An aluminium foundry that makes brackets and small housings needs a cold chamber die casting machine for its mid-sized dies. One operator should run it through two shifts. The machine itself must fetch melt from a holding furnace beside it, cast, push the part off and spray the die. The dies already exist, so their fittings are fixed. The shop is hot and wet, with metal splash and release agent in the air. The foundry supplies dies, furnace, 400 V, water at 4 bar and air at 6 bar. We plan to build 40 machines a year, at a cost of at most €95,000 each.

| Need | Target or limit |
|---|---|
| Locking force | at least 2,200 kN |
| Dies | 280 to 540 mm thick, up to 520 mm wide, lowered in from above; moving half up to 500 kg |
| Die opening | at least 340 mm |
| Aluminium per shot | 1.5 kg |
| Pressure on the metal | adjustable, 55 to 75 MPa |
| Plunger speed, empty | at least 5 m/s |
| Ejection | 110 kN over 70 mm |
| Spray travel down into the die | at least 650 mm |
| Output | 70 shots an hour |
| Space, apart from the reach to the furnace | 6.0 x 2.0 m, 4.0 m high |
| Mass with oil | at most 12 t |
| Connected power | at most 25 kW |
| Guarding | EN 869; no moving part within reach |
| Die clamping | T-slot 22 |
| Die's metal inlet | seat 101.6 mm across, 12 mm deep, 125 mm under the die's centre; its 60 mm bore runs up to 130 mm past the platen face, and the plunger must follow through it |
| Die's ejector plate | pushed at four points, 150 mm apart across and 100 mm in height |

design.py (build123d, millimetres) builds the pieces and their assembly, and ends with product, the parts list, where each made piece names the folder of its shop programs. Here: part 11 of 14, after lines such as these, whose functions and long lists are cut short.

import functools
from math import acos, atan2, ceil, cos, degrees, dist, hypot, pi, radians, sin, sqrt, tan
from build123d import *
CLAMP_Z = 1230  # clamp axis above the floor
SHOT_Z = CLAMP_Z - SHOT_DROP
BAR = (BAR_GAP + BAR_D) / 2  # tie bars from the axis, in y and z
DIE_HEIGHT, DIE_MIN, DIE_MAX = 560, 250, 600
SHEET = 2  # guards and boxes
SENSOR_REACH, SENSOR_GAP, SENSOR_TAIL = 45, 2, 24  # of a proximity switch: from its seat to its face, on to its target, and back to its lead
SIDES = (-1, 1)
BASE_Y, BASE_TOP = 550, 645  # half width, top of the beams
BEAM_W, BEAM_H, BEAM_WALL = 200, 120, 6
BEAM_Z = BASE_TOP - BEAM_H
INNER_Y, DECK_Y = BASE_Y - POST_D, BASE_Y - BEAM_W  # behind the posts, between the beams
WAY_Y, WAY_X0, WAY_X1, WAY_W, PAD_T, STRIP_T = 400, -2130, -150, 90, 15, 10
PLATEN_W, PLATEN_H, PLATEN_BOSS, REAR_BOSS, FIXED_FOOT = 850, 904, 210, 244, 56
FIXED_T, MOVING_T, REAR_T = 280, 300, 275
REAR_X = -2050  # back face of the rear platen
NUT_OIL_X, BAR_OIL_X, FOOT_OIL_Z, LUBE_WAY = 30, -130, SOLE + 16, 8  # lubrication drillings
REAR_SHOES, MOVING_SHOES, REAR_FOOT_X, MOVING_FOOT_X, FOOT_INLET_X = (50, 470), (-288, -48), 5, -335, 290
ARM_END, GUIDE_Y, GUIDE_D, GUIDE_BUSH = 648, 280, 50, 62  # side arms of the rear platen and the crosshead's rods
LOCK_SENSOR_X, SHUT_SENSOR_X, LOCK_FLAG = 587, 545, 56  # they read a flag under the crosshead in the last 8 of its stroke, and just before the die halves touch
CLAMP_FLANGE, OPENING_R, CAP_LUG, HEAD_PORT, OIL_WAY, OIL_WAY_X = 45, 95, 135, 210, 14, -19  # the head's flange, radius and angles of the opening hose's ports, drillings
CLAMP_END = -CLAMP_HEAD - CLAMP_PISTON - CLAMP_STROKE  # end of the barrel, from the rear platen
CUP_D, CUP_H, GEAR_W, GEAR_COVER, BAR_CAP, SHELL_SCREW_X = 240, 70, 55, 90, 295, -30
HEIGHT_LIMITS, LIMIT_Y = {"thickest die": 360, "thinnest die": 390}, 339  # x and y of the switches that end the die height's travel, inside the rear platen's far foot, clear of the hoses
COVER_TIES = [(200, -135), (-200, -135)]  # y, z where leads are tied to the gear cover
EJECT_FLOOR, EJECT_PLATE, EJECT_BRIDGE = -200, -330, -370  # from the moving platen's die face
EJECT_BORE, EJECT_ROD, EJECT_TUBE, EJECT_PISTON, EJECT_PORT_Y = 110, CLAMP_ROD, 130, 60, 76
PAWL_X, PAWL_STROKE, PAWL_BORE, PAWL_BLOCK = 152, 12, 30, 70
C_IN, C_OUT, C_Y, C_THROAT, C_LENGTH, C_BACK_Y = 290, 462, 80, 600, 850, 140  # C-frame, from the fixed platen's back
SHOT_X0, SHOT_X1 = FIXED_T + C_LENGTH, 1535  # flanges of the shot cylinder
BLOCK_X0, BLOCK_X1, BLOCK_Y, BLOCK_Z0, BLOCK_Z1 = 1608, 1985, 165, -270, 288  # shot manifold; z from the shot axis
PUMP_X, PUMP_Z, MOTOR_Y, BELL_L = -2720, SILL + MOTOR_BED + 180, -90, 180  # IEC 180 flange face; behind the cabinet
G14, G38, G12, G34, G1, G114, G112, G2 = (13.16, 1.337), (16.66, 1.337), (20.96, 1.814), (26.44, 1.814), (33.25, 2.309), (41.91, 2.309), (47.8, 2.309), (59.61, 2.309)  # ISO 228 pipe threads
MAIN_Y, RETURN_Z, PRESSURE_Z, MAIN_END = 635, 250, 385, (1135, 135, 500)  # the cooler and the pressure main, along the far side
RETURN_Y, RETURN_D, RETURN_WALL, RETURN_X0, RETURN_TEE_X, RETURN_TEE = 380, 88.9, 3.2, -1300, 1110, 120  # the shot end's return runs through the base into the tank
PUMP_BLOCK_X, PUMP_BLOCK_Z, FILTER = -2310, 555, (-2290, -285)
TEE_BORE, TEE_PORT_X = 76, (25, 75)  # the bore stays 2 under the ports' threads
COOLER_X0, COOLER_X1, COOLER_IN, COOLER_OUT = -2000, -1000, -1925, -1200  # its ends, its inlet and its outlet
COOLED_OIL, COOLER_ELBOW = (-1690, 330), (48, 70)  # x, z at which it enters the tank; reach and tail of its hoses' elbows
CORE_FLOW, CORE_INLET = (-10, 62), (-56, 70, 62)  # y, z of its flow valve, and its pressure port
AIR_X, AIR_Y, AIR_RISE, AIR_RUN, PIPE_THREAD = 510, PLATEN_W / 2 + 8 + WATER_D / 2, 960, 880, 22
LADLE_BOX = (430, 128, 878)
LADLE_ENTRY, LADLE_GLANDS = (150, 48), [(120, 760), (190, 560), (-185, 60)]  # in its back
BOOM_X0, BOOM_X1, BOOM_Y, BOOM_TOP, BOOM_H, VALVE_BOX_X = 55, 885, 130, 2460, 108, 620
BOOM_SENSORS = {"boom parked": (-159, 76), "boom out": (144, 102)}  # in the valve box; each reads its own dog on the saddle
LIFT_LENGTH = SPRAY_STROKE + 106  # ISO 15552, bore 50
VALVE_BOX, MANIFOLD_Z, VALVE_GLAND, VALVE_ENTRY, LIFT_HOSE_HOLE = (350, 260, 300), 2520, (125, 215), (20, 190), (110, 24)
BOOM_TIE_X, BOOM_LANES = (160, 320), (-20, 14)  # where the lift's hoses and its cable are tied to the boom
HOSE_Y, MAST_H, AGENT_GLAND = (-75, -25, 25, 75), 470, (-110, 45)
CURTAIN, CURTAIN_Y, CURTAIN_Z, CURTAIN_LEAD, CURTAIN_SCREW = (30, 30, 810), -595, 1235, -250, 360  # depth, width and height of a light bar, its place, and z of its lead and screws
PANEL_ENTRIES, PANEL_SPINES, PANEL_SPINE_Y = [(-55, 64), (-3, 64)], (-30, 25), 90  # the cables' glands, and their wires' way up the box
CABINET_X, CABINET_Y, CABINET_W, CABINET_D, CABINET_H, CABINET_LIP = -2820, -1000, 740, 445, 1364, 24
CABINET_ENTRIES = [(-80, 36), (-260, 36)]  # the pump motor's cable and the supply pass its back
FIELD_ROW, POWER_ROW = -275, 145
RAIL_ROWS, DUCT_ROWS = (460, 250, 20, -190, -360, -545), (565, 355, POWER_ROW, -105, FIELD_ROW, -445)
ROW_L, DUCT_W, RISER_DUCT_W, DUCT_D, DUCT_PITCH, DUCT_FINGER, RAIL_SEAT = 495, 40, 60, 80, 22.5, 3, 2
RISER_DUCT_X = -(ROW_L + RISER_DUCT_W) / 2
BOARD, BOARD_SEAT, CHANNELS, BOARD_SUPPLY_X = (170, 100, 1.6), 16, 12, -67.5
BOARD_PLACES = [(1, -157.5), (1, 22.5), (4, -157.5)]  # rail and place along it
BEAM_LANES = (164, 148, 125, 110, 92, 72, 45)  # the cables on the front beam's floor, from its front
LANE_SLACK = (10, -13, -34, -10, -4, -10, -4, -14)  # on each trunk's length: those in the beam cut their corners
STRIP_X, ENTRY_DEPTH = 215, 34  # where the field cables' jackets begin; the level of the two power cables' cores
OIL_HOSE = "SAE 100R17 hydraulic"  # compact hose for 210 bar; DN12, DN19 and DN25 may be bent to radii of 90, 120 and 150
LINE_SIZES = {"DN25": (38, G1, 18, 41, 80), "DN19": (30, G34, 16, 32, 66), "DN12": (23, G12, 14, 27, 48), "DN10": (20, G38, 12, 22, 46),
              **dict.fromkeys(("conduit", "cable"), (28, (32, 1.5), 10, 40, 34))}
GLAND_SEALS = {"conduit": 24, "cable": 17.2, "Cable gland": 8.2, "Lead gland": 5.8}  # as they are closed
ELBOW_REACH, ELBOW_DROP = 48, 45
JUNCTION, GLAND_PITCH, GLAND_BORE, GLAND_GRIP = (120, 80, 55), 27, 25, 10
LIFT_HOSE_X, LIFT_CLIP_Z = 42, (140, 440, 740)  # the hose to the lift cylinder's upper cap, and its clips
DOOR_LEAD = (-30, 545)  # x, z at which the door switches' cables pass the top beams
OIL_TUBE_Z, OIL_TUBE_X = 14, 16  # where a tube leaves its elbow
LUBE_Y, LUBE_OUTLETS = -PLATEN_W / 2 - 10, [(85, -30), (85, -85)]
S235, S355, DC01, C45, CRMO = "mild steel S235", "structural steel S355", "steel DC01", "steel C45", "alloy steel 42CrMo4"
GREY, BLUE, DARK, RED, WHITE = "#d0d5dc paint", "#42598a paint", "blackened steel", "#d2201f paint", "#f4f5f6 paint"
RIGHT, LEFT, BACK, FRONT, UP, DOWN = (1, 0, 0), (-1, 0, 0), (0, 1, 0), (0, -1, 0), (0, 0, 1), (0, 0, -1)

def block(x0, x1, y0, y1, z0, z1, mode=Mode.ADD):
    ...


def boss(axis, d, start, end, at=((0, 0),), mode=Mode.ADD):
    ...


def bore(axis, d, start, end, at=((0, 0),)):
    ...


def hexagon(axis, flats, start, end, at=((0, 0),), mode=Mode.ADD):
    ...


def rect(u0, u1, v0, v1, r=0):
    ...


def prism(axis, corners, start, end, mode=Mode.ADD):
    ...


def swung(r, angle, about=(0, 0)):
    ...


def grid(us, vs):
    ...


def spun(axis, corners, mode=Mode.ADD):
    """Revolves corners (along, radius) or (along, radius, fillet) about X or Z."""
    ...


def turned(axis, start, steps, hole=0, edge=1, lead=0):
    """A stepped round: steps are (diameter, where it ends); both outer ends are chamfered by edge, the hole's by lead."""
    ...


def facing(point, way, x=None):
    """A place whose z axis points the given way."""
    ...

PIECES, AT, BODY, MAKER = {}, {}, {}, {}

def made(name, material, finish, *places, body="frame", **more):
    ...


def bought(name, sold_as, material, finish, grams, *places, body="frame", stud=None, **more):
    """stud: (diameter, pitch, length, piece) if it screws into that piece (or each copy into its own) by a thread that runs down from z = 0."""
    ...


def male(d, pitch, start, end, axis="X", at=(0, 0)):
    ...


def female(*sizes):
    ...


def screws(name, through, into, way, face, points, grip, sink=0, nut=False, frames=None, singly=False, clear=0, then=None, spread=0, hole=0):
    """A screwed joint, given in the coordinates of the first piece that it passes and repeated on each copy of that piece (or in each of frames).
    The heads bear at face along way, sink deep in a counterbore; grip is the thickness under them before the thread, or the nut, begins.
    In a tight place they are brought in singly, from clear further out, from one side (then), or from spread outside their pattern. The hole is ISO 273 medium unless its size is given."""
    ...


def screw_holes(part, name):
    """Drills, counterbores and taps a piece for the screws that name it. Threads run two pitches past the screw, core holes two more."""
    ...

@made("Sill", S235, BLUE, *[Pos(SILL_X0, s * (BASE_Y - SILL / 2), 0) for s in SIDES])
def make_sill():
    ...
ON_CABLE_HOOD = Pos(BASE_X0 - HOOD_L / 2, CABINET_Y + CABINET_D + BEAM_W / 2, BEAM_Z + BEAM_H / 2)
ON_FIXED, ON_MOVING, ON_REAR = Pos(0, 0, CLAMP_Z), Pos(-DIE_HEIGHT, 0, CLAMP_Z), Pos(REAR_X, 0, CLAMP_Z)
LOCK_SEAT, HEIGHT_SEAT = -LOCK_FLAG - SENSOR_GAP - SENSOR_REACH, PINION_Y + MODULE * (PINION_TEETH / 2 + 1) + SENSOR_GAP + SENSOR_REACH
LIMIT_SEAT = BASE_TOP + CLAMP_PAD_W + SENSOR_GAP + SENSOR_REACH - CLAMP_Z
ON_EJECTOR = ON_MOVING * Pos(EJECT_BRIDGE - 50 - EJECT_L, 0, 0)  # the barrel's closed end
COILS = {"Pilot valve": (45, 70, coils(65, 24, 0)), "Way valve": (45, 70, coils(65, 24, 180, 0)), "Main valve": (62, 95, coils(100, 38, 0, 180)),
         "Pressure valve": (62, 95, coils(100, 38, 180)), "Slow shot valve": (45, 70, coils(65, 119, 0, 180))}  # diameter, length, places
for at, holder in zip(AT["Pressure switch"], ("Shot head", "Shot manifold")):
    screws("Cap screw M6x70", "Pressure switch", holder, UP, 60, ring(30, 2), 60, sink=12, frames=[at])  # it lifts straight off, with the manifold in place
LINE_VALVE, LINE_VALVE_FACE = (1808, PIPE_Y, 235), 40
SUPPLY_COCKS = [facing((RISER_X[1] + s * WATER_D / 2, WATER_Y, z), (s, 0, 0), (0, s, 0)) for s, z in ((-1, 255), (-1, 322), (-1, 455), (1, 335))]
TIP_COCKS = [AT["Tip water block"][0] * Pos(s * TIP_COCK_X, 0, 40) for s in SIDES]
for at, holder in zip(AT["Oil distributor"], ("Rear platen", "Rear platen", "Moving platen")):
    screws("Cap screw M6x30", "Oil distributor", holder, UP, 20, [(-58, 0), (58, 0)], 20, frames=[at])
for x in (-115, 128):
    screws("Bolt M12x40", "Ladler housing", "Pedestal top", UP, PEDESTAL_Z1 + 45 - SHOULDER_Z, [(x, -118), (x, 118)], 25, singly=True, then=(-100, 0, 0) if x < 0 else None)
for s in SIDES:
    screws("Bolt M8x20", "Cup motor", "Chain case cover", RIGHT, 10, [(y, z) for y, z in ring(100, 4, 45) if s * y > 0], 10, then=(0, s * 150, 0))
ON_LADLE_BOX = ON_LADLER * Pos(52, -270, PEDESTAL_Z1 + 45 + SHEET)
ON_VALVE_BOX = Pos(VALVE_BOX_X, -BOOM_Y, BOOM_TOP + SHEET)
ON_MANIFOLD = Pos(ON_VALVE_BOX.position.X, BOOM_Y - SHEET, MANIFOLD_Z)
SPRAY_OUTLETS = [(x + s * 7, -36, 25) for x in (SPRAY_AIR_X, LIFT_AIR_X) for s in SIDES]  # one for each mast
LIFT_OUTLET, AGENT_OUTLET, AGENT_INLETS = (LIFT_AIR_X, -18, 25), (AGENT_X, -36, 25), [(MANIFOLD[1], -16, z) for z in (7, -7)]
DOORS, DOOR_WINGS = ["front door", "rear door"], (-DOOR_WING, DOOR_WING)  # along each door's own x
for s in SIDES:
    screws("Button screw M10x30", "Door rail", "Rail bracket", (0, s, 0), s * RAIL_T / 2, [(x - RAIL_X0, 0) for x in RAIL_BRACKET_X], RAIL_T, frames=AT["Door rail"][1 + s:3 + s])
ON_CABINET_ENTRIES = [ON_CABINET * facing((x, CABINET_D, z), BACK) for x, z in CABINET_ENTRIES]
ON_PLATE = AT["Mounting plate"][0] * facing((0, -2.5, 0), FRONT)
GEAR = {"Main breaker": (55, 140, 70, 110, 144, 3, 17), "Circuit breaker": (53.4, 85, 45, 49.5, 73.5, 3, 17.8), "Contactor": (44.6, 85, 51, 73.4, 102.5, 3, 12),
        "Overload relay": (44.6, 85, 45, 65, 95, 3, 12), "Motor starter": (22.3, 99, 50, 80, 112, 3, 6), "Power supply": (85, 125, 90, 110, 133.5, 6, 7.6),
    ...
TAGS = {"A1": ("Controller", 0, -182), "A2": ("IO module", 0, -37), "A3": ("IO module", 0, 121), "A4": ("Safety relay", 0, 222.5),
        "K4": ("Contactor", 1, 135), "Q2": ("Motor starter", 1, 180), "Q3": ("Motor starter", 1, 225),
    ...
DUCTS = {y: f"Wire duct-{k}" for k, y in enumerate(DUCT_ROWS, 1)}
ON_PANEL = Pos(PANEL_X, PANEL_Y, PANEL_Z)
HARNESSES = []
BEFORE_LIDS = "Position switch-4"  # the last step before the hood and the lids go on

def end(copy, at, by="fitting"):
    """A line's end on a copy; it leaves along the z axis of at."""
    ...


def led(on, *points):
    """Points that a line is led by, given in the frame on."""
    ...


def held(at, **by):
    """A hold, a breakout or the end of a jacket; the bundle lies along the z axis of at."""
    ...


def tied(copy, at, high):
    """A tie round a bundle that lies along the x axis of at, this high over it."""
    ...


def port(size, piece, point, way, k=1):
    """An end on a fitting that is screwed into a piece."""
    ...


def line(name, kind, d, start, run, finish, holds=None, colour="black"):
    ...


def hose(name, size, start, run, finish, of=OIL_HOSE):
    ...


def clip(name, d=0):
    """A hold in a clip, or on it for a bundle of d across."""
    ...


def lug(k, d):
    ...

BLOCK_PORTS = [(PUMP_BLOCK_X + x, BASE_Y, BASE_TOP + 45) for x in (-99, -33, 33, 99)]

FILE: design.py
def elbow_tail(name, k):
    return end(f"{name}-{k}", AT[name][k - 1] * facing((COOLER_ELBOW[1], 0, COOLER_ELBOW[0]), RIGHT))


line("Pump hose", f"{OIL_HOSE} hose DN25", LINE_SIZES["DN25"][0], elbow_tail("Cooler elbow", 5), [940, [-2550, -100, 432], [-2495, 200, 445]], elbow_tail("Cooler elbow", 6))
hose("Filter inlet", "DN25", ("Pump block", BLOCK_PORTS[1], FRONT), [645], ("Pressure filter", (FILTER[0], FILTER[1] + 42, BASE_TOP + 45), BACK))
hose("Filter outlet", "DN25", ("Pressure filter", (FILTER[0] - 48, FILTER[1], BASE_TOP + 135), LEFT), [965, [-2550, -240, 775], [-2610, -90, 730], [-2540, 70, 685], [-2430, 260, 685]],
     ("Pump block", BLOCK_PORTS[0], FRONT))
for name, x, block_port in (("Clamp pressure hose", -2625, BLOCK_PORTS[2]), ("Clamp return hose", -2580, BLOCK_PORTS[3])):
    hose(name, "DN19", ("Clamp block", (x, -22, CLAMP_Z - 150), DOWN), [850, [x + 20, 0, 870], [x + 190, 130, 755], [block_port[0] - 15, 330, 715]], ("Pump block", block_port, FRONT))
hose("Clamp opening hose", "DN19", ("Clamp cap", (REAR_X + CLAMP_END + 30, *swung(OPENING_R, CAP_LUG, (0, CLAMP_Z))), RIGHT), [410, [-2440, -85, 1265], [-2330, -95, 1200]],
     ("Clamp head", (REAR_X - CLAMP_FLANGE, *swung(OPENING_R, HEAD_PORT, (0, CLAMP_Z))), LEFT))
UNDER_COVER = [e["drawn"] for e in HARNESSES[-1]["ends"].values()]  # fitted before the gear cover
HARNESSES[-1]["after"] = UNDER_COVER[-1]
hose("Shot feed hose", "DN19", ("Main socket", (*MAIN_END[:2], MAIN_END[2] - 30), DOWN), [1085, [1160, 140, 230], [1320, 150, 130], [1470, 180, 190], [1595, 225, 295], [1730, 210, 295]],
     ("Line valve", (LINE_VALVE[0] - 3, LINE_VALVE[1] + 36, LINE_VALVE[2]), BACK))
TEE_PORTS = [("Drain check valve", (AT["Drain check valve"][0] * Pos(0, 0, 50)).position, UP), ("Return tee", (AT["Return tee"][0] * Pos(TEE_PORT_X[1], 0, RETURN_TEE / 2)).position, UP)]
hose("Gland drain hose", "DN19", ("Shot cylinder", (SHOT_X0 + 30, C_BACK_Y, SHOT_Z), BACK), [775, [1155, 350, 980], [1140, 375, 650]], TEE_PORTS[0])
hose("Dump hose", "DN19", ("Shot manifold", (1650, BLOCK_Y, SHOT_Z), BACK), [1230, [1540, 380, 1120], [1340, 330, 1080], [1270, 230, 880], [1210, 330, 600]], TEE_PORTS[1])
for name, first, length in (("Cooler inlet hose", 1, 325), ("Cooler outlet hose", 3, 366)):
    line(name, f"{OIL_HOSE} hose DN25", LINE_SIZES["DN25"][0], elbow_tail("Cooler elbow", first), [length], elbow_tail("Cooler elbow", first + 1))
HARNESSES[-1]["after"] = "Cooler elbow-4"  # it goes on the tank before the cooler covers it
hose("Ejector forward hose", "DN12", ("Ejector cap", (ON_EJECTOR.position.X - 17, EJECT_PORT_Y, CLAMP_Z), BACK), [510, [-1060, 208, 1245], [-980, 290, 1255], [-945, 435, 1255]],
     ("Ejector block", (-DIE_HEIGHT - 240, 465, CLAMP_Z + 22), LEFT))
hose("Ejector return hose", "DN12", ("Ejector bridge", (EJECT_BRIDGE - DIE_HEIGHT - 25, 185, CLAMP_Z - 22), BACK), [297],
     ("Ejector block", (-DIE_HEIGHT - 240, 465, CLAMP_Z - 22), LEFT))
for name, source, x, core, y, crossing, lengths in (("pressure", (33, 45), 124, CORE_INLET, 490, 550, (2175, 545)), ("tank", (92, 60), 64, (-20, 70, 45), 510, 510, (2130, 525))):
    top, under, over, inlet = [tuple((AT[piece][0] * Pos(at)).position) for piece, at in (("Pump block", (*source, 170)), ("Ejector block", (x, 62, -60)), ("Ejector block", (x, 62, 60)), ("Core block", core))]
    hose(f"Ejector {name} hose", "DN12", ("Pump block", top, UP), [lengths[0], [top[0] + 170, y + 45, 900], [-1650, y, 760], [-1150, y, 720], [under[0] - 90, y, 860]], ("Ejector block", under, DOWN))
    hose(f"Core {name} hose", "DN12", ("Ejector block", over, UP), [lengths[1], [-706, crossing, 1540], [inlet[0], crossing + 50, inlet[2] - 90]], ("Core block", inlet, BACK))


# ---- Air: from the filter regulator to the valve box; four loops carry spray air and blow air to the lift's rods
for name, z, x, length in (("Spray air hose", 1900, 485, 960), ("Lift air hose", 1830, 535, 1040)):
    hose(name, "DN10", ("Air filter", (AIR_X, AIR_Y - 62, z), FRONT), [length, [x - 10, z - 1650, z + 50], [x - 105, 280, 2150], [x - 75, 300, 2420]],
         ("Valve manifold", (x, BOOM_Y - SHEET, MANIFOLD_Z), BACK), "air")


@bought("Hose elbow", "swivel elbow G3/8 with a crimped tail for DN10 hose", "brass", "brass", 120, *[at * Rot(0, 0, a) * facing((20.5, 0, z), RIGHT, UP) for at in AT["Rod cap"] for a, z in ((-30, 62), (30, 42))],
        body="spray head", stud=(*G38, 9, "Rod cap"))
def make_hose_elbow():
    with BuildPart() as p:
        turned("Z", -9, [(G38[0], 0), (16, ELBOW_REACH)])
        hexagon("Z", 19, 0, 8)
        boss("X", 22, -ELBOW_DROP, 12, [(0, ELBOW_REACH)])
        bore("Z", 10, -9, ELBOW_REACH)
        bore("X", 12, 1 - ELBOW_DROP, 6, [(0, ELBOW_REACH)])
    return p.part


for k, (elbow, mast, length) in enumerate(zip(AT["Hose elbow"], AT["Hose mast"], (1000, 1020, 1065, 1135)), 1):
    line(f"Spray loop {k}", "air hose DN10", LINE_SIZES["DN10"][0], end(f"Hose elbow-{k}", elbow * facing((-ELBOW_DROP, 0, ELBOW_REACH), LEFT)), [length, [230, 1.6 * mast.position.Y, 2870]],
         port("DN10", "Hose mast", (mast * Pos(-100, 0, MAST_H - 20)).position, DOWN, k))


@bought("Air valve", "5/2 solenoid air valve G1/4 with push-in ports, 24 V 3 W", "aluminium", "aluminium", 210,
        ON_REAR * Pos(PAWL_X, 60, PLATEN_H / 2), AT["Valve manifold"][0] * Pos(-20, -20, 25), body=["rear platen", "boom"])
def make_air_valve():
    with BuildPart() as p:
        block(-38, 38, -11, 11, 0, 35)
        prism("Y", rect(38, 78, 3, 55, 4), -11, 11)
        screw_holes(p.part, "Air valve")
    return p.part


for k, holder in enumerate(("Rear platen", "Valve manifold")):
    screws("Cap screw M5x50", "Air valve", holder, UP, 35, [(-20, 0), (28, 0)], 35, frames=AT["Air valve"][k:k + 1])


line("Pawl hose", "PU air hose", 6, end("Air valve-1", AT["Air valve"][0] * facing((0, -11, 20), FRONT)), [165], end("Pawl cylinder-1", AT["Pawl cylinder"][0] * Pos(0, 0, 50)))
HARNESSES[-1]["after"] = "Air valve-1"
PAWL_AIR = {**{f"t{k}": held(facing((AIR_X - 21, AIR_Y, z), UP), tie="Air pipe-1") for k, z in ((1, 1550), (2, 900))}, **{f"l{k}": lug(k, 6) for k in (1, 2, 3, 4)}, "c": clip("far side")}
line("Pawl air hose", "PU air hose", 6, end("Air filter-1", facing((AIR_X - 62, AIR_Y, 1800), LEFT)),
     [295, "t1", 655, "t2", 355, "l1", 622, "l2", 622, "l3", 622, "l4", 1000, [-1780, 540, 760], [-1810, 500, 1100], "c", 730, [-1800, 480, 1570], [-1810, 440, 1670], [-1860, 340, 1712]],
     end("Air valve-1", AT["Air valve"][0] * facing((0, 11, 20), BACK)), PAWL_AIR)
HARNESSES[-1]["after"] = BEFORE_LIDS


def valve_box_hose(name, start, run, finish, after="@valve box"):
    line(name, "PU air hose", 8, start, run, finish)
    HARNESSES[-1]["after"] = after


def manifold_port(point, way):
    return end("Valve manifold-1", ON_MANIFOLD * facing(point, way))


def boom_ties(lane, d):
    return {f"boom {k}": tied("Boom-1", Pos(x, BOOM_LANES[lane], BOOM_TOP), (d + 1) / 2) for k, x in enumerate(BOOM_TIE_X, 1)}


HARNESSES.append({
    "name": "Lift hoses", "after": "@valve box",
    "ends": {**{f"valve {k}": end("Air valve-2", AT["Air valve"][1] * facing((-10 * s, -11, 18), FRONT)) for k, s in enumerate(SIDES, 1)},
             "lift 1": end("Lift cylinder-1", AT["Lift cylinder"][0] * facing((32, -18, 17), RIGHT)), "lift 2": end("Lift cylinder-1", AT["Lift cylinder"][0] * facing((LIFT_HOSE_X, 0, LIFT_LENGTH - 41), DOWN))},
    "holds": {**{f"barrel {k}": held(AT["Lift cylinder"][0] * Pos(LIFT_HOSE_X, 0, z), by="Lift cylinder-1") for k, z in enumerate(LIFT_CLIP_Z, 1)},
              **boom_ties(0, 14), "fork": held(ON_VALVE_BOX * facing((-55, 120, 70), (-0.8, -0.3, -0.5), (0.3, -0.8, 0)))},
    "runs": [["valve 1", 130, "fork"], ["valve 2", 120, "fork"], {"via": ["fork", 270, *led(ON_VALVE_BOX, (-VALVE_BOX[0] / 2, LIFT_HOSE_HOLE[0] - 4, LIFT_HOSE_HOLE[1] - 3)), "boom 2", 161, "boom 1"], "cover": "ties"},
             ["boom 1", 145, "lift 1"], ["boom 1", 220, "barrel 1", 301, "barrel 2", 301, "barrel 3", 76, "lift 2"]],
    "cables": [{"kind": "black PU air hose", "d": 8, "from": f"valve {k}", "to": f"lift {k}"} for k in (1, 2)]})
valve_box_hose("Lift valve hose", manifold_port(LIFT_OUTLET, UP), [245, *led(ON_VALVE_BOX, (-55, 225, 200))], end("Air valve-2", AT["Air valve"][1] * Pos(4, 0, 35)))
for k, (at, length) in enumerate(zip(SPRAY_OUTLETS, (280, 245, 220, 205)), 1):
    valve_box_hose(f"Mast hose {k}", manifold_port(at, UP), [length], end(f"Hose mast-{k}", AT["Hose mast"][k - 1] * facing((0, 4, -20), DOWN)))
for k, (at, length) in enumerate(zip(AGENT_INLETS, (158, 235)), 1):
    valve_box_hose(f"Release agent hose {k}", manifold_port(at, RIGHT), [length], end(f"Inlet coupling-{k}", AT["Inlet coupling"][k - 1] * facing((0, 0, -16), DOWN)), "Valve manifold-1")


# ---- Cooling water to the die, the plunger tip and the oil cooler
line("Die water hose", "water hose DN10", 16, end("Water cock-6", SUPPLY_COCKS[3] * Pos(0, 0, 48)), [255, [290, -580, 290]], {"by": "open", "at": [380, -600, 200], "out": [-0.6, 0, 0.8]})
for k, name in enumerate(("Tip water out", "Tip water in")):
    rod, deck = AT["Water fitting"][k] * Pos(0, 0, 22), TIP_COCKS[k] * Pos(0, 0, 48)
    line(name, "PU water hose", 10, end(f"Water fitting-{k + 1}", rod), [590, [rod.position.X - 60, 260, SHOT_Z - 60]], end(f"Water cock-{k + 1}", deck))
for name, z in (("Cooler water in", -45), ("Cooler water out", 45)):  # to the foundry's mains
    line(name, "water hose DN19", 27, end("Oil cooler-1", AT["Oil cooler"][0] * facing((-35, 0, z), LEFT)), [273], {"by": "open", "at": [COOLER_X0 - 300, MAIN_Y, RETURN_Z + z], "out": list(RIGHT)})


# ---- Lubrication tubes
def outlet(name, k, x, y):
    """A distributor's tube nut at (x, y) on its face: at one of its ends if y is 0."""
    return end(f"{name}-{k}", AT[name][k - 1] * facing((x, y, 10), (0, y / abs(y), 0) if y else (x / abs(x), 0, 0)))


def oil_tube(name, *way, early=False, **more):
    """early: it is fitted before the covers and the lubricator."""
    line(name, "nylon oil hose", 6, *way, colour="grey", **more)
    if early:
        HARNESSES[-1]["after"] = "Oil distributor-2"


# The 20 bar main reaches each distributor by an end port; the far ends of the second and third are plugged. All points hang on metered side outlets.
UPPER_MAIN, LOWER_MAIN = [end("Lubricator-1", AT["Lubricator"][0] * Pos(*at, 145)) for at in LUBE_OUTLETS]
oil_tube("Lubricator tube", UPPER_MAIN, [215, [-1925, -445, 1290]], outlet("Oil distributor", 1, -78, 0))
oil_tube("Lower toggle tube", LOWER_MAIN, [195], outlet("Oil distributor", 2, 78, 0))
oil_tube("Platen tube", outlet("Oil distributor", 1, 78, 0), [86, "c1", 358, [-1480, LUBE_Y, 1300], [-1425, LUBE_Y, 1245], "c2", 1030, [-1345, -460, 885], [-1080, -480, 735], [-880, -480, 880]],
         outlet("Oil distributor", 3, -78, 0), holds={"c1": clip("side arm"), "c2": clip("arm's end")})


def oil_fitting(*ways):
    boss("Z", 10, -8, 0)
    block(-6, 6, -6, 6, 0, OIL_TUBE_Z + 7)
    for axis in ways:
        hexagon(axis, 10, 6, OIL_TUBE_X, [(0, OIL_TUBE_Z)])
        bore(axis, 3, 0, OIL_TUBE_X, [(0, OIL_TUBE_Z)])
    bore("Z", 4, -4, OIL_TUBE_Z + 2)
    bore("Z", 1, -8, 0)  # like jets share a dose among the points of one tube


def on_pin(pin, k, angle):
    """On the head of a toggle pin; angle is the way of the first tube, seen from the operator."""
    return pin, BODY[pin][k], AT[pin][k] * Pos(0, 0, 10 if pin == "Toggle pin" else 8) * Rot(0, 0, angle)


def on_platen(piece, point, way, tube):
    return piece, BODY[piece][0], AT[piece][0] * facing(point, way, tube)


OIL_POINTS = {
    "Oil elbow": {
        "rear shoes": on_platen("Rear platen", (FOOT_INLET_X, -WAY_Y - WAY_W / 2, FOOT_OIL_Z), FRONT, UP),
        **{f"rear {side} foot": on_platen("Rear platen", (REAR_FOOT_X, s * WAY_Y, FOOT_OIL_Z), LEFT, (0, -s, 0)) for side, s in (("near", -1), ("far", 1))},
        "far foot": on_platen("Moving platen", (MOVING_FOOT_X, WAY_Y, FOOT_OIL_Z), LEFT, FRONT),
        **{f"{half} nuts": on_platen("Rear platen", (NUT_OIL_X, -BAR - REAR_BOSS / 2, s * BAR), FRONT, (0, 0, -s)) for half, s in (("upper", 1), ("lower", -1))},
        **{f"{half} bars": on_platen("Moving platen", (BAR_OIL_X, -BAR - PLATEN_BOSS / 2, s * BAR), FRONT, UP) for half, s in (("upper", 1), ("lower", -1))},
        "upper lever": on_pin("Lever pin", 0, 0), "lower lever": on_pin("Lever pin", 1, 0)},
    "Oil tee": {
        "near foot": on_platen("Moving platen", (MOVING_FOOT_X, -WAY_Y, FOOT_OIL_Z), LEFT, UP),
        **{name: on_pin("Toggle pin", k, angle) for k, (name, angle) in enumerate((
            ("upper pivot", -130), ("lower pivot", 40), ("upper knee", 176), ("lower knee", 94), ("upper front", -90), ("lower front", 0)))}}}


def oiled(name):
    """What the parts list says of all oil fittings of one kind."""
    pieces, on, _ = zip(*OIL_POINTS[name].values())
    return dict(body=list(on), stud=(10, 1, 8, list(pieces)))


@bought("Oil elbow", "tube elbow 6 mm with a metering jet in its stud M10x1", "brass", "zinc steel", 22, *[at for _, _, at in OIL_POINTS["Oil elbow"].values()], **oiled("Oil elbow"))
def make_oil_elbow():
    with BuildPart() as p:
        oil_fitting("X")
    return p.part


@bought("Oil tee", "corner tee 6 mm with a metering jet in its stud M10x1", "brass", "zinc steel", 27, *[at for _, _, at in OIL_POINTS["Oil tee"].values()], **oiled("Oil tee"))
def make_oil_tee():
    with BuildPart() as p:
        oil_fitting("X", "Y")
    return p.part


def oil_point(point, second=False):
    name = next(name for name in OIL_POINTS if point in OIL_POINTS[name])
    k = list(OIL_POINTS[name]).index(point)
    return end(f"{name}-{k + 1}", AT[name][k] * Rot(0, 0, 90 * second) * facing((OIL_TUBE_X, 0, OIL_TUBE_Z), RIGHT))


oil_tube("Shoe tube", outlet("Oil distributor", 2, -24, -21), [415, [-1755, -445, 1050], [-1757, -462, 880]], oil_point("rear shoes"))
oil_tube("Rear foot tube", oil_point("rear near foot"), [770], oil_point("rear far foot"))
oil_tube("Upper nut tube", outlet("Oil distributor", 1, -24, 21), [365, *led(ON_REAR, (200, LUBE_Y, 205), (70, LUBE_Y, 220))], oil_point("upper nuts"), early=True)
oil_tube("Lower nut tube", outlet("Oil distributor", 2, -24, 21), [340, *led(ON_REAR, (194, LUBE_Y, -170), (170, LUBE_Y, -220), (60, -445, -240))], oil_point("lower nuts"), early=True)
oil_tube("Upper pivot tube", outlet("Oil distributor", 1, 0, 21), [175, *led(ON_REAR, (280, -420, 190)), "c", 255, *led(ON_REAR, (300, -285, 225), (310, -255, 320))], oil_point("upper pivot"),
         holds={"c": clip("pivot")})
oil_tube("Lower pivot tube", outlet("Oil distributor", 2, 0, -21), [430, *led(ON_REAR, (325, LUBE_Y, -180), (305, -300, -250), (310, -255, -320))], oil_point("lower pivot", True))
for half, upper in (("upper", True), ("lower", False)):
    oil_tube(f"{half.title()} knee tube", oil_point(f"{half} pivot", upper), [305], oil_point(f"{half} knee", not upper))
    oil_tube(f"{half.title()} lever tube", oil_point(f"{half} knee", upper), [140], oil_point(f"{half} lever"), early=True)
oil_tube("Lower bar tube", outlet("Oil distributor", 3, 24, -21), [135], oil_point("lower bars"))
oil_tube("Lower front pin tube", outlet("Oil distributor", 3, -24, 21), [350, *led(ON_MOVING, (-290, LUBE_Y, -180), (-330, -380, -200), (-385, -265, -260))], oil_point("lower front", True))
oil_tube("Near foot tube", oil_point("lower front"), [320, *led(ON_MOVING, (-335, -250, -400), (-345, -290, -465), (-349, -370, -460))], oil_point("near foot"))
oil_tube("Far foot tube", oil_point("near foot", True), [770], oil_point("far foot"))
oil_tube("Upper front pin tube", outlet("Oil distributor", 3, 0, 21), [340, *led(ON_MOVING, (-260, -448, -175), (-312, -400, -140)), "c", 395, *led(ON_MOVING, (-320, -340, 180), (-385, -265, 260))],
         oil_point("upper front"), holds={"c": clip("front pin")})
oil_tube("Upper bar tube", oil_point("upper front", True), [470, *led(ON_MOVING, (-330, -265, 390), (-318, -400, 430), (-285, -445, 415), (-170, -445, 410))], oil_point("upper bars"))


# ======== Wiring. Supply 3 x 400 V with neutral, 50 A; the controls and solenoids work on 24 V dc.
# Cables leave the cabinet through the hollow front beam
def both(*valves):
    return [f"{valve} {coil}" for valve in valves for coil in "ab"]


def channels(guard):
    """A stop button has two NC contacts; a door has the NC contact of its tongue switch and the NO contact of its roller switch."""
    return [f"{guard} {contact}" for contact in ((11, 12, 13, 14) if guard in DOORS else (11, 12, 21, 22))]


def motor_nets(motor):
    return [f"{motor} L{k}" for k in (1, 2, 3)]


SHOT_SOLENOIDS = ["boost", "fast shot", *both("slow shot"), "outlet", *both("reset")]
PLATEN_SOLENOIDS = both("ejector", "first core", "second core")
AIR_VALVES = {"lift": 0.15, "blow air": 0.4, "spray air": 0.4, "spray agent": 0.4}  # amps
GUARDED = ["clamp close", "clamp open", "pawl", *PLATEN_SOLENOIDS, *SHOT_SOLENOIDS, *AIR_VALVES]  # all that moves or sprays: on two boards, which are live only behind shut doors and a clear light curtain
UNGUARDED, FIRST_UNGUARDED = ["pump valve", "charge", "dump", "lubricator"], 5  # on the middle channels of the third board: these move nothing, and go on while a door is open
SOLENOIDS = [*GUARDED, *UNGUARDED]
ANALOGUE = {**dict(zip(both("plunger way"), ("A1 top.17", "A1 top.18"))), "pump pressure": "A1 bottom.17"}
MAINS = {**dict.fromkeys(motor_nets("supply"), 40), **dict.fromkeys(motor_nets("pump line") + motor_nets("pump delta"), 20), **dict.fromkeys(motor_nets("height"), 2),
         **dict.fromkeys(motor_nets("traverse"), 0.2), "ladler L": 7, "N": 7}  # amps
TERMINALS = {"X1": [], "X2": ["24V"], "X3": ["24V"], "X4": ["24V"], "X5": ["24V"], "X6": []}  # the net on each terminal, filled as the cables are listed
FIELD_SIDE = {"X1": "bottom", "X2": "bottom", "X3": "bottom", "X4": "bottom", "X5": "top", "X6": "top"}


def harness(name, after=BEFORE_LIDS):
    HARNESSES.append({"name": name, "after": after, "ends": {}, "holds": {}, "runs": [], "wires": [], "cables": []})
    return HARNESSES[-1]


def amps(net):
    return {**MAINS, **dict.fromkeys(SOLENOIDS, 1.5), **AIR_VALVES, "pawl": 0.15, "0V": 3, "24V": 0.5, "PE": 0}.get(net, 0.15)


def colour(net):
    return {"PE": "green-yellow", "N": "blue"}.get(net, "black")


def wire(net, size, current, *stops):
    """A net's wires from stop to stop."""
    return [[net, a, b, size, current] for a, b in zip(stops, stops[1:])]


def phases(name, mm2, current, *stops):
    """Three wires side by side; each stop names the first of its three poles."""
    poles = [stop.split(".") for stop in stops]
    return [w for k, net in enumerate(motor_nets(name)) for w in wire(net, f"{mm2} mm2 black", current, *[f"{e}.{int(first) + k}" for e, first in poles])]


def dress(h, on, paths, duct_of=lambda points: None):
    """Runs of single wires, bent by hand. Each end or hold has its path to a common root, in the frame on; breakouts stand where paths meet."""
    corners, near = sorted({p for path in paths.values() for p in path}), {}
    for name, path in paths.items():
        stops = [name, path[0]]
        for a, b in zip(path, path[1:]):
            stops += sorted((p for p in corners if p != a and dist(a, p) + dist(p, b) < dist(a, b) + 1e-6), key=lambda p: dist(a, p))
        for a, b in zip(stops, stops[1:]):
            near.setdefault(a, {})[b] = near.setdefault(b, {})[a] = True
    while tails := [p for p in near if p not in paths and len(near[p]) == 1]:
        del near[next(iter(near.pop(tails[0])))][tails[0]]
    names = {name: name for name in paths}
    for p in (p for p in near if len(near[p]) > 2):
        names[p] = f"fork {len(h['holds']) + 1}"
        ways = [(Vector(q) - Vector(p)).normalized() for q in near[p] if q not in paths]
        h["holds"][names[p]] = held(on * Location(Plane(p, z_dir=min(reversed(ways), key=lambda a: min(a.dot(b) for b in ways)))))
    for start in names:
        for step in near[start]:
            way = [start, step]
            while way[-1] not in names:
                way.append(next(p for p in near[way[-1]] if p != way[-2]))
            if names[start] < names[way[-1]]:
                duct_name, points = duct_of(way), [p for p in way if p not in paths]
                laid = {"in": duct_name} if duct_name else {"dressed": True, **({"cover": "ties"} if sum(map(dist, points, points[1:])) > 200 else {})}
                h["runs"].append({"via": [names[start], *led(on, *way[1:-1]), names[way[-1]]], **laid})


def cabinet_duct(way):
    """The duct in which most of a run lies."""
    points, lies = [p for p in way if not isinstance(p, str)], {}
    length = sum(map(dist, points, points[1:])) + 25 * (len(way) - len(points))
    for a, b in zip(points, points[1:]):
        if a[0] == b[0] == RISER_DUCT_X:
            lies["Riser duct-1"] = lies.get("Riser duct-1", 0) + dist(a, b)
        elif a[1:] == b[1:] and a[1] in DUCT_ROWS:
            name, (x0, x1) = DUCTS[a[1]], [max(-ROW_L / 2, min(p[0], ROW_L / 2)) for p in (a, b)]
            lies[name] = lies.get(name, 0) + abs(x1 - x0)
    return next((name for name in lies if lies[name] > 0.54 * length), None)


def on_switchgear(h, depth, paths=None, root=None):
    """Ends each wire that names a device's top or bottom in a ferrule there, and leads it by the nearest gap into the next duct, at this depth, or straight to a root."""
    paths, poles = dict(paths or {}), {}
    for name, pole in (stop.split(".") for w in h["wires"] for stop in w[1:3]):
        if name not in h["ends"]:
            poles.setdefault(name, set()).add(int(pole))
    for name, used in poles.items():
        tag, side = name.split()[:2]
        s = 1 if side in ("top", "J2") else -1
        if tag in TAGS:
            piece, row, middle = TAGS[tag]
            _, high, _, shoulder, _, count, pitch = GEAR[piece]
            xs = {k: middle + (k - (count + 1) / 2) * pitch for k in sorted(used)}
            x, y, z = sum(xs.values()) / len(xs), RAIL_ROWS[row] + s * high / 2, shoulder - 8 if root else min(depth, shoulder - 8)
            if y > DUCT_ROWS[-1]:
                x = DUCT_PITCH * round(x / DUCT_PITCH)
            copy = f"{piece}-{[t for t in TAGS if TAGS[t][0] == piece].index(tag) + 1}"
            h["ends"][name] = {**end(copy, ON_PLATE * facing((x, y, z), (0, s, 0)), "ferrule"), "pins": {str(k): led(ON_PLATE, (u, y, z))[0] for k, u in xs.items()}}
        else:
            k = int(tag[1:])
            row, middle = BOARD_PLACES[k - 1]
            x, y, z = middle + BOARD_SUPPLY_X * (side == "J1"), RAIL_ROWS[row] + s * BOARD[1] / 2, RAIL_SEAT + BOARD_SEAT + 7
            h["ends"][name] = {"board": f"Driver board-{k}", "ref": side, "out": [0, 0, s]}
        duct_y = min(DUCT_ROWS, key=lambda v: abs(v - y - s * DUCT_W))
        paths[name] = [(x, y + s * 20, z), *([(x, root[1], depth), root] if root else [(x, duct_y, depth), (RISER_DUCT_X, duct_y, depth), (RISER_DUCT_X, DUCT_ROWS[0], depth)])]
    dress(h, ON_PLATE, paths, cabinet_duct)


def field_cable(h, kind, nets, to, strip=None):
    """A cable from the field side of the terminals; its jacket begins at the end "s"."""
    mm2, cores = kind.split()[0].split("x")[1], []
    for k, net in enumerate(nets, 1):
        row, core = strip or ("X6" if net in MAINS else "X5" if net in (*SOLENOIDS, "0V", "PE") else "X4"), len(h["wires"]) + 1
        TERMINALS[row] += [net] * (net != "24V")
        side = FIELD_SIDE[row] + " earth" * (net == "PE" and "supply L1" in nets)  # the supply's earth core is laid apart, and longest
        h["wires"] += wire(net, f"{mm2} mm2 {colour(net)}", amps(net), f"{row} {side}.{1 if net == '24V' else len(TERMINALS[row])}", f"s.{core}")
        cores.append([net, str(core), str(k), colour(net), amps(net)])
    h["cables"].append({"kind": f"black {kind}", "from": "s", "to": to, "cores": cores})

def trunk(name, lane, out, *cables):
    """Cables that lie in one lane of the field duct and of the front beam, and leave by the gland out; each is (kind, nets, far end[, terminal row])."""
    h, pair, upper = harness(name), *divmod(lane, 2)
    for cable in cables:
        field_cable(h, *cable)
    y, depth = FIELD_ROW + (8 if upper else -8), 14 + 17 * pair
    h["ends"]["s"], h["holds"]["out"] = held(ON_PLATE * facing((STRIP_X, y, depth), RIGHT), by="strip"), out
    root = (STRIP_X - 20, y, depth)
    on_switchgear(h, depth, {"s": [root]}, root)
    corner, (x, gland_y, z) = (ON_PLATE * Pos(285 + 14 * pair, y, depth)).position, out["at"]
    bends = {tuple(corner): 64}
    if lane:
        lane_y, floor = BEAM_LANES[lane - 1] - BASE_Y, BEAM_Z + BEAM_WALL + 8
        bends |= {(corner.X, lane_y, floor + 20): 90, (x, lane_y, floor): abs(gland_y - lane_y) - 15}
    way = FilletPolyline(tuple(h["ends"]["s"]["at"]), *bends, (x, gland_y, z), radius=list(bends.values())).wire()
    points = [list(edge @ ((k + 0.5) / n)) for edge in way.order_edges() for n in [int(edge.length // 150) if edge.geom_type == GeomType.LINE else 2] for k in range(n)]
    h["runs"].append({"via": ["s", round(way.length) + LANE_SLACK[lane], *points, "out"], **({"cover": "ties"} if len(cables) > 1 else {})})
    return h


def gripped(fitting_end):
    """A hold in the gland that an end stands on."""
    return {"by": fitting_end["drawn"], "at": list(Vector(fitting_end["at"]) - Vector(fitting_end["out"]) * GLAND_GRIP), "along": fitting_end["out"]}

def boss_gland(k, size="cable"):
    at = AT["Conduit boss"][k - 1] * Pos(0, 0, 12)
    return gripped(port(size, "Conduit boss", at.position, tuple(Plane(at).z_dir), k))


def outrigger_gland(x, size="cable"):
    return gripped(port(size, "Outrigger", (x, -DECK_Y, BEAM_Z + 50), BACK))


@made("Conduit boss", S235, GREY, ON_LADLE_BOX * facing((LADLE_ENTRY[0], LADLE_BOX[1], LADLE_ENTRY[1]), BACK), ON_CABINET_ENTRIES[0],
      *[ON_PANEL * facing((x, y, -SHEET), DOWN) for x, y in PANEL_ENTRIES], ON_CABINET_ENTRIES[1], ON_VALVE_BOX * facing((VALVE_ENTRY[0], VALVE_BOX[1], VALVE_ENTRY[1]), BACK),
      body=["frame"] * 5 + ["boom"])
def make_conduit_boss():
    with BuildPart() as p:
        turned("Z", 0, [(46, 12)])
        screw_holes(p.part, "Conduit boss")
    return p.part


def nylon_gland(name):
    turned("Z", -9, [(16, 0), (19, 24)], edge=1)
    hexagon("Z", 20, 0, 5)
    bore("Z", 10, -9, 20)
    bore("Z", GLAND_SEALS[name], 20, 24)


ON_LADLE_GLANDS = [ON_LADLE_BOX * facing((x, LADLE_BOX[1], z), BACK) for x, z in LADLE_GLANDS]
ON_VALVE_GLAND = ON_VALVE_BOX * facing((VALVE_GLAND[0], VALVE_BOX[1], VALVE_GLAND[1]), BACK)


@bought("Cable gland", "nylon cable gland M16 for 5 to 10 mm", "PA6", "black plastic", 6, *ON_LADLE_GLANDS[:2], ON_VALVE_GLAND, AT["Valve box roof"][0] * Pos(*AGENT_GLAND, 4),
        body=["frame"] * 2 + ["boom"] * 2, threads=[male(16, 1.5, 0, -9, "Z")])
def make_cable_gland():
    with BuildPart() as p:
        nylon_gland("Cable gland")
    return p.part


@bought("Lead gland", "nylon cable gland M16 with a reducing seal for 2 to 6 mm", "PA6", "black plastic", 6, ON_LADLE_GLANDS[2],
        *[facing((DOOR_LEAD[0], at.position.Y + s * BEAM_W / 2, DOOR_LEAD[1]), (0, s, 0)) for at in AT["Top beam"] for s in SIDES], threads=[male(16, 1.5, 0, -9, "Z")])
def make_lead_gland():
    with BuildPart() as p:
        nylon_gland("Lead gland")
    return p.part


@bought("Gland nut", "nylon lock nut M16x1.5", "PA6", "black plastic", 1.3, *[at * Pos(0, 0, -SHEET) for at in (*ON_LADLE_GLANDS, ON_VALVE_GLAND)], body=["frame"] * 3 + ["boom"], threads=[female(16, 1.5, 0, -5, "Z")])
def make_gland_nut():
    with BuildPart() as p:
        hexagon("Z", 22, -5, 0)
        bore("Z", 16, -5, 0)
    return p.part


def small_gland(k, name="Cable gland"):
    return held(AT[name][k - 1] * Pos(0, 0, 22), by=f"{name}-{k}")


@bought("Stop station", "emergency stop station, red mushroom 40 on a yellow box, turn to release, 2 NC forced opening, IP65", "PC", "#d2201f plastic", 200,
        facing((140, PLATEN_W / 2, 1380), BACK), facing((1910, BLOCK_Y, 1120), BACK))
def make_stop_station():
    """One beside the rear door, one by the shot valves on the far side; both lie in series with the panel's button."""
    with BuildPart() as p:
        prism("Z", rect(-36, 36, -36, 36, 6), 0, 60)
        prism("Z", rect(-52, 52, -10, 10, 4), 0, 4)
        boss("Y", 20, 36, 54, [(0, 35)])
        spun("Z", [(60, 0), (60, 14), (78, 14), (78, 20), (92, 20, 8), (92, 0)])
        screw_holes(p.part, "Stop station")
    return p.part


for k, holder in enumerate(("Fixed platen", "Shot manifold")):
    screws("Button screw M6x12", "Stop station", holder, UP, 4, [(-44, 0), (44, 0)], 4, frames=AT["Stop station"][k:k + 1])


@bought("Junction box", "aluminium terminal box 120 x 80 x 55, IP65, with six glands M20 and 24 terminals", "aluminium", "dark grey paint", 560,
        ON_REAR * facing((100, PLATEN_W / 2, -150), BACK), facing(((SHOT_X1 + BLOCK_X0) / 2 + 25, 0, 750), RIGHT), ON_MOVING * facing((-MOVING_T, 340, 150), LEFT),
        body=["rear platen", "frame", "moving platen"])
def make_junction_box():
    with BuildPart() as p:
        a, b, high = JUNCTION[0] / 2, JUNCTION[1] / 2, JUNCTION[2]
        prism("Z", rect(-a, a, -b, b, 6), 0, high)
        prism("Z", rect(-12, 12, -b - 16, b + 16, 4), 0, 4)
        hexagon("X", 22, -a - 22, a + 22, grid((-GLAND_PITCH, 0, GLAND_PITCH), [28]))
        screw_holes(p.part, "Junction box")
    return p.part


for k, holder in enumerate(("Rear platen", "Stand", "Moving platen")):
    screws("Button screw M6x12", "Junction box", holder, UP, 4, [(0, -48), (0, 48)], 4, frames=AT["Junction box"][k:k + 1], singly=True)


SENSORS = {"clamp locked": ("Rear platen", ON_REAR * facing((LOCK_SENSOR_X, GUIDE_Y, LOCK_SEAT), DOWN)),  # frees the shot
           "height count": ("Motor stool", ON_REAR * facing((-23, HEIGHT_SEAT, 0), BACK)),  # counts the pinion's teeth, six to the millimetre
           "die shut": ("Rear platen", ON_REAR * facing((SHUT_SENSOR_X, GUIDE_Y, LOCK_SEAT), DOWN)),  # the die closes at low pressure until it answers
           **{net: ("Boom", ON_VALVE_BOX * Pos(*at, -SHEET)) for net, at in BOOM_SENSORS.items()},
           **{net: ("Rear platen", ON_REAR * Pos(x, LIMIT_Y, LIMIT_SEAT)) for net, x in HEIGHT_LIMITS.items()}}  # each bars the height motor's way on, and gives the count its zero


@bought("Proximity switch", "inductive sensor M12x1, long, non-flush, 4 mm, PNP 24 V, with jam nut and lead", "brass", "nickel", 40, *[at for _, at in SENSORS.values()],
        body=[BODY[piece][0] for piece, _ in SENSORS.values()], stud=(12, 1, SENSOR_REACH - 5, [piece for piece, _ in SENSORS.values()]))
def make_proximity_switch():
    with BuildPart() as p:
        turned("Z", -SENSOR_REACH, [(10.5, 5 - SENSOR_REACH), (12, SENSOR_TAIL - 8), (10.5, SENSOR_TAIL)], edge=0.5)
        hexagon("Z", 17, 0, 4)
    return p.part


def sensor(net):
    return socket("Proximity switch", (0, 0, SENSOR_TAIL), UP, list(SENSORS).index(net) + 1)


def gland(box, side, place):
    return end(f"Junction box-{box}", AT["Junction box"][box - 1] * facing((side * (JUNCTION[0] / 2 + 22), place * GLAND_PITCH, 28), (side, 0, 0)), "mould")


def socket(name, point, way, k=1):
    """Where a unit's lead leaves it, in its own coordinates."""
    return end(f"{name}-{k}", AT[name][k - 1] * facing(point, way), "mould")


def plug(kind, k, way):
    """The lead of the k-th solenoid on the valves of one kind, which leaves its plug the given way."""
    d, _, places = COILS[f"{kind} valve"]
    valve, coil = divmod(k - 1, len(places))
    return end(f"{kind} valve-{valve + 1}", AT[f"{kind} valve"][valve] * places[coil] * facing(Vector(25, 0, d / 2 + 20) + Vector(way) * 15, way), "mould")


def earth_tab(k):
    return end(f"Earth tab-{k}", AT["Earth tab"][k - 1] * Pos(0, 0, 11), "spade 6.3")


# ---- Supply and pump motor, straight through the cabinet's back
def power_cable(name, entry, out, kind, nets, run, far, **holds):
    h, (x, z) = harness(name), CABINET_ENTRIES[entry]
    field_cable(h, kind, nets, "far", "X1")
    h["ends"] |= {"s": held(ON_CABINET_ENTRIES[entry] * Pos(0, 0, -12), by="strip"), "far": far}
    h["holds"] |= {"out": out, **holds}
    root = (x, z - CABINET_H / 2, ENTRY_DEPTH)
    on_switchgear(h, ENTRY_DEPTH, {"s": [root]}, root)
    h["runs"] = [*[{**cores, "cover": "sleeve"} for cores in h["runs"]], ["s", 48, "out", *run, "far"]]


MOTOR_ENTRY = Vector(PUMP_X - 45, MOTOR_Y + 130, PUMP_Z + 235)
power_cable("Supply cable", 1, boss_gland(5, "conduit"), "5x16 rubber cable", [*motor_nets("supply"), "N", "PE"], [585],
            {"by": "open", "at": [CABINET_X + CABINET_ENTRIES[1][0], 0, 15], "out": list(FRONT)})
power_cable("Pump motor cable", 0, boss_gland(2), "7x6 motor cable", ["PE", *motor_nets("pump line"), *motor_nets("pump delta")], [700, "in", 41],
            end("Pump motor-1", facing(MOTOR_ENTRY + Vector(0, 17, 0), FRONT), "mould"), **{"in": gripped(port("cable", "Pump motor", MOTOR_ENTRY, FRONT))})

# ---- Clamp: one trunk along the base's end to the pump's valve, the height motor and the rear platen's box, and from there to the moving platen's
PLATEN_NETS = [*PLATEN_SOLENOIDS, "ejector back", "ejector out", "24V", "0V", "PE"]
VALVE_LEAD, SWITCH_LEAD, SENSOR_LEAD = "3x0.75 moulded valve lead", "4x0.5 oil-proof cable", "3x0.34 oil-proof cable"
h = trunk("Clamp trunk", 0, gripped(port("conduit", "Cable hood", (ON_CABLE_HOOD * Pos(-30, BEAM_W / 2, 0)).position, BACK)),
          ("25x0.75 chain cable", ["clamp close", "clamp open", "lubricator", "pawl", "clamp slow", "clamp opened", "clamp locked", "die shut", "height count", *HEIGHT_LIMITS, "oil level", *PLATEN_NETS], "box"),
          ("4x1 chain cable", [*motor_nets("height"), "PE"], "motor", "X6"), ("4x0.75 screened valve lead", ["pump valve", "pump pressure", "0V", "PE"], "valve"))
h["ends"] |= {"box": gland(1, -1, 1), "motor": socket("Height motor", (90, 45, 235), BACK), "valve": plug("Pressure", 1, BACK)}
h["holds"] |= {f"t{k}": clip(f"base end {k}", 21) for k in (1, 2)}
h["runs"] += [{"via": ["out", 280, "t1", 392, "t2"], "cover": "spiral"}, ["t2", 1020, [-2520, 430, 730], [-2490, 450, 930], [-2290, 453, 1040], "box"],
              ["t2", 800, [-2520, 480, 730], [-2470, 550, 950], "motor"], ["t2", 540, [-2485, 450, 625], [-2480, 620, 620], [-2420, 715, 610], "valve"]]
line("Platen cable", "12x0.75 chain cable", 10.5, gland(1, 1, 1), [1330, [-1700, 490, 1020], [-1350, 550, 900], [-1000, 560, 1080], [-895, 540, 1300]], gland(3, 1, 1))
HARNESSES[-1]["cables"][0]["cores"] = [[net, str(k), str(k), colour(net), amps(net)] for k, net in enumerate(PLATEN_NETS, 1)]


def loom(name, start, run, fork, branches, holds=None, d=8):
    """Leads that run together from a junction box to a fork; each branch is (run, end, nets)."""
    HARNESSES.append({"name": name, "ends": {"box": start, **{f"v{k}": e for k, (_, e, _) in enumerate(branches)}}, "holds": {**(holds or {}), "fork": held(Location(Plane(fork[0], z_dir=fork[1])))},
                      "runs": [{"via": ["box", *run, "fork"], "cover": "spiral"}, *[["fork", *way, f"v{k}"] for k, (way, _, _) in enumerate(branches)]],
                      "cables": [{"kind": f"black {VALVE_LEAD if len(nets) == 3 else SWITCH_LEAD}", "d": d, "from": "box", "to": f"v{k}",
                                  "cores": [[net, str(4 * k + n), str(n), colour(net), min(amps(net), 1.5)] for n, net in enumerate(nets, 1)]} for k, (_, _, nets) in enumerate(branches)]})


def coil_nets(net):
    return [net, "0V", "PE"]


def sensor_nets(net):
    return ["24V", net, "0V"]


def switch_nets(net):
    return [*sensor_nets(net), "PE"]


def lead(name, start, run, finish, nets, holds, d, kind):
    line(name, kind, d, start, run, finish, holds)
    HARNESSES[-1]["cables"][0]["cores"] = [[net, str(k), str(k), colour(net), min(amps(net), 1.5)] for k, net in enumerate(nets, 1)]


loom("Clamp valve leads", gland(1, -1, 0), [525, [-2220, 440, 1075], [-2330, 300, 1010]], ([-2400, 200, 1000], [-0.7, -0.7, 0]),
     [([265], plug("Main", 2, FRONT), coil_nets("clamp close")), ([140], plug("Main", 1, BACK), coil_nets("clamp open"))])
loom("Rear platen leads", gland(1, -1, -1), [375, [-2150, 430, 1105], "t1", 404, "t2", 345, [-2150, -440, 1120]], ([-2115, -470, 1190], UP),
     [([95], socket("Lubricator", (-92, -60, 220), LEFT), ["lubricator", "oil level", "24V", "0V"]),
      *[([665 + 55 * k, [-2070, -445, 1400], [-1950, -435, 1440 - 8 * k], [-1760, -440, 1470 - 8 * k]], socket("Stroke switch", (0, 40, -55), BACK, k), switch_nets(net)) for k, net in ((1, "clamp opened"), (2, "clamp slow"))]],
     {f"t{k}": tied("Gear cover-1", ON_REAR * facing((-GEAR_COVER - SHEET, *at), LEFT), 7.5) for k, at in enumerate(COVER_TIES, 1)}, 6)
h = HARNESSES[-1]  # the height counter's lead shares their gland
h["ends"]["count"] = sensor("height count")
h["runs"].append(["box", 285, *led(ON_REAR, (-45, 510, -110), (-35, 600, -60)), "count"])
h["cables"].append({"kind": f"black {SENSOR_LEAD}", "from": "box", "to": "count", "cores": [[net, str(12 + n), str(n), colour(net), amps(net)] for n, net in enumerate(sensor_nets("height count"), 1)]})
loom("Lock sensor leads", gland(1, 1, 0), [155, "c", 230, *led(ON_REAR, (440, 425, -165))], (led(ON_REAR, (500, 350, -200))[0], [0.6, -0.8, 0]),
     [([length], sensor(net), sensor_nets(net)) for length, net in ((155, "clamp locked"), (130, "die shut"))], {"c": clip("far arm", 14)}, 5)
h = HARNESSES[-1]  # the leads of the die height's limit switches leave them at the clip
h["holds"]["foot"] = held(ON_REAR * facing((sum(HEIGHT_LIMITS.values()) / 2, WAY_Y + 10, LIMIT_SEAT + 70), FRONT))
h["runs"].append({"via": ["c", 360, "foot"], "cover": "spiral"})
for k, net in enumerate(HEIGHT_LIMITS, 2):
    h["ends"][f"v{k}"] = sensor(net)
    h["runs"].append(["foot", 105, f"v{k}"])
    h["cables"].append({"d": 5, "from": "box", "to": f"v{k}", "cores": [[core, str(4 * k + n), str(n), colour(core), min(amps(core), 1.5)] for n, core in enumerate(sensor_nets(net), 1)]})
for cable in h["cables"]:
    cable["kind"] = f"black {SENSOR_LEAD}"
lead("Pawl valve lead", gland(1, 1, -1), [325, "t", 735, [-1830, 480, 1570], [-1830, 440, 1670], [-1830, 340, 1712]], socket("Air valve", (58, 11, 30), BACK), coil_nets("pawl"),
     {"t": clip("far side", 6)}, 6, VALVE_LEAD)
HARNESSES[-1]["after"] = BEFORE_LIDS
loom("Ejector valve leads", gland(3, 1, 0), [225, [-885, 560, 1380]], ([-830, 600, 1350], [0.8, 0, -0.6]),
     [([245], plug("Main", 3, FRONT), coil_nets("ejector a")), ([125], plug("Main", 4, BACK), coil_nets("ejector b"))])
loom("Core valve leads", gland(3, 1, -1), [260, [-880, 500, 1440], "t", 195], ([-690, 520, 1700], [0.7, 0.2, 0.7]),
     [([235, [-560, 500, 1715]], plug("Way", 3, FRONT), coil_nets("first core a")), ([345, [-560, 490, 1705], [-523, 400, 1710]], plug("Way", 4, BACK), coil_nets("first core b")),
      ([245], plug("Way", 5, BACK), coil_nets("second core a")), ([250, [-690, 575, 1810]], plug("Way", 6, FRONT), coil_nets("second core b"))],
     {"t": clip("core", 16)}, 6)
loom("Ejector switch leads", gland(3, -1, -1), [160, "t1", 283, "t2", 385, [-890, -330, 1400], "t3", 255, [-890, -370, 1080]], ([-885, -440, 1025], [0.5, -0.85, 0]),
     [*[(run, socket("Position switch", (0, -22, -143), DOWN, k), switch_nets(net)) for k, run, net in ((1, [70], "ejector out"), (2, [160, [-830, -480, 1020]], "ejector back"))],
      ([390, [-790, -550, 1000]], {**socket("Light bar", (-12, 0, CURTAIN_LEAD), LEFT), "by": "M12 4", "fitted_in_place": True}, coil_nets("24V"))],
     {f"t{k}": clip(name, 14) for k, name in enumerate(("ejector 1", "ejector 2", "front pin"), 1)}, 6)
HARNESSES[-1]["after"] = "Junction box-3"

# ---- Injection end
h = trunk("Shot trunk", 4, outrigger_gland(1340),
          ("21x1 screened control cable", [*SHOT_SOLENOIDS, "charge", "dump", "shot pressure", "bottle pressure", *both("plunger way"), *channels("shot stop"), "24V", "0V", "0V", "PE"], "box"))
h["ends"]["box"] = gland(2, -1, -1)
h["runs"].append(["out", 550, [1420, -200, 590], [1570, -240, 690], "box"])
lead("Outlet valve lead", gland(2, -1, 0), [560, [1622, -190, 765], [1595, -250, 900], [1615, -245, 1050]], plug("Pilot", 1, RIGHT), coil_nets("outlet"), None, 8, VALVE_LEAD)
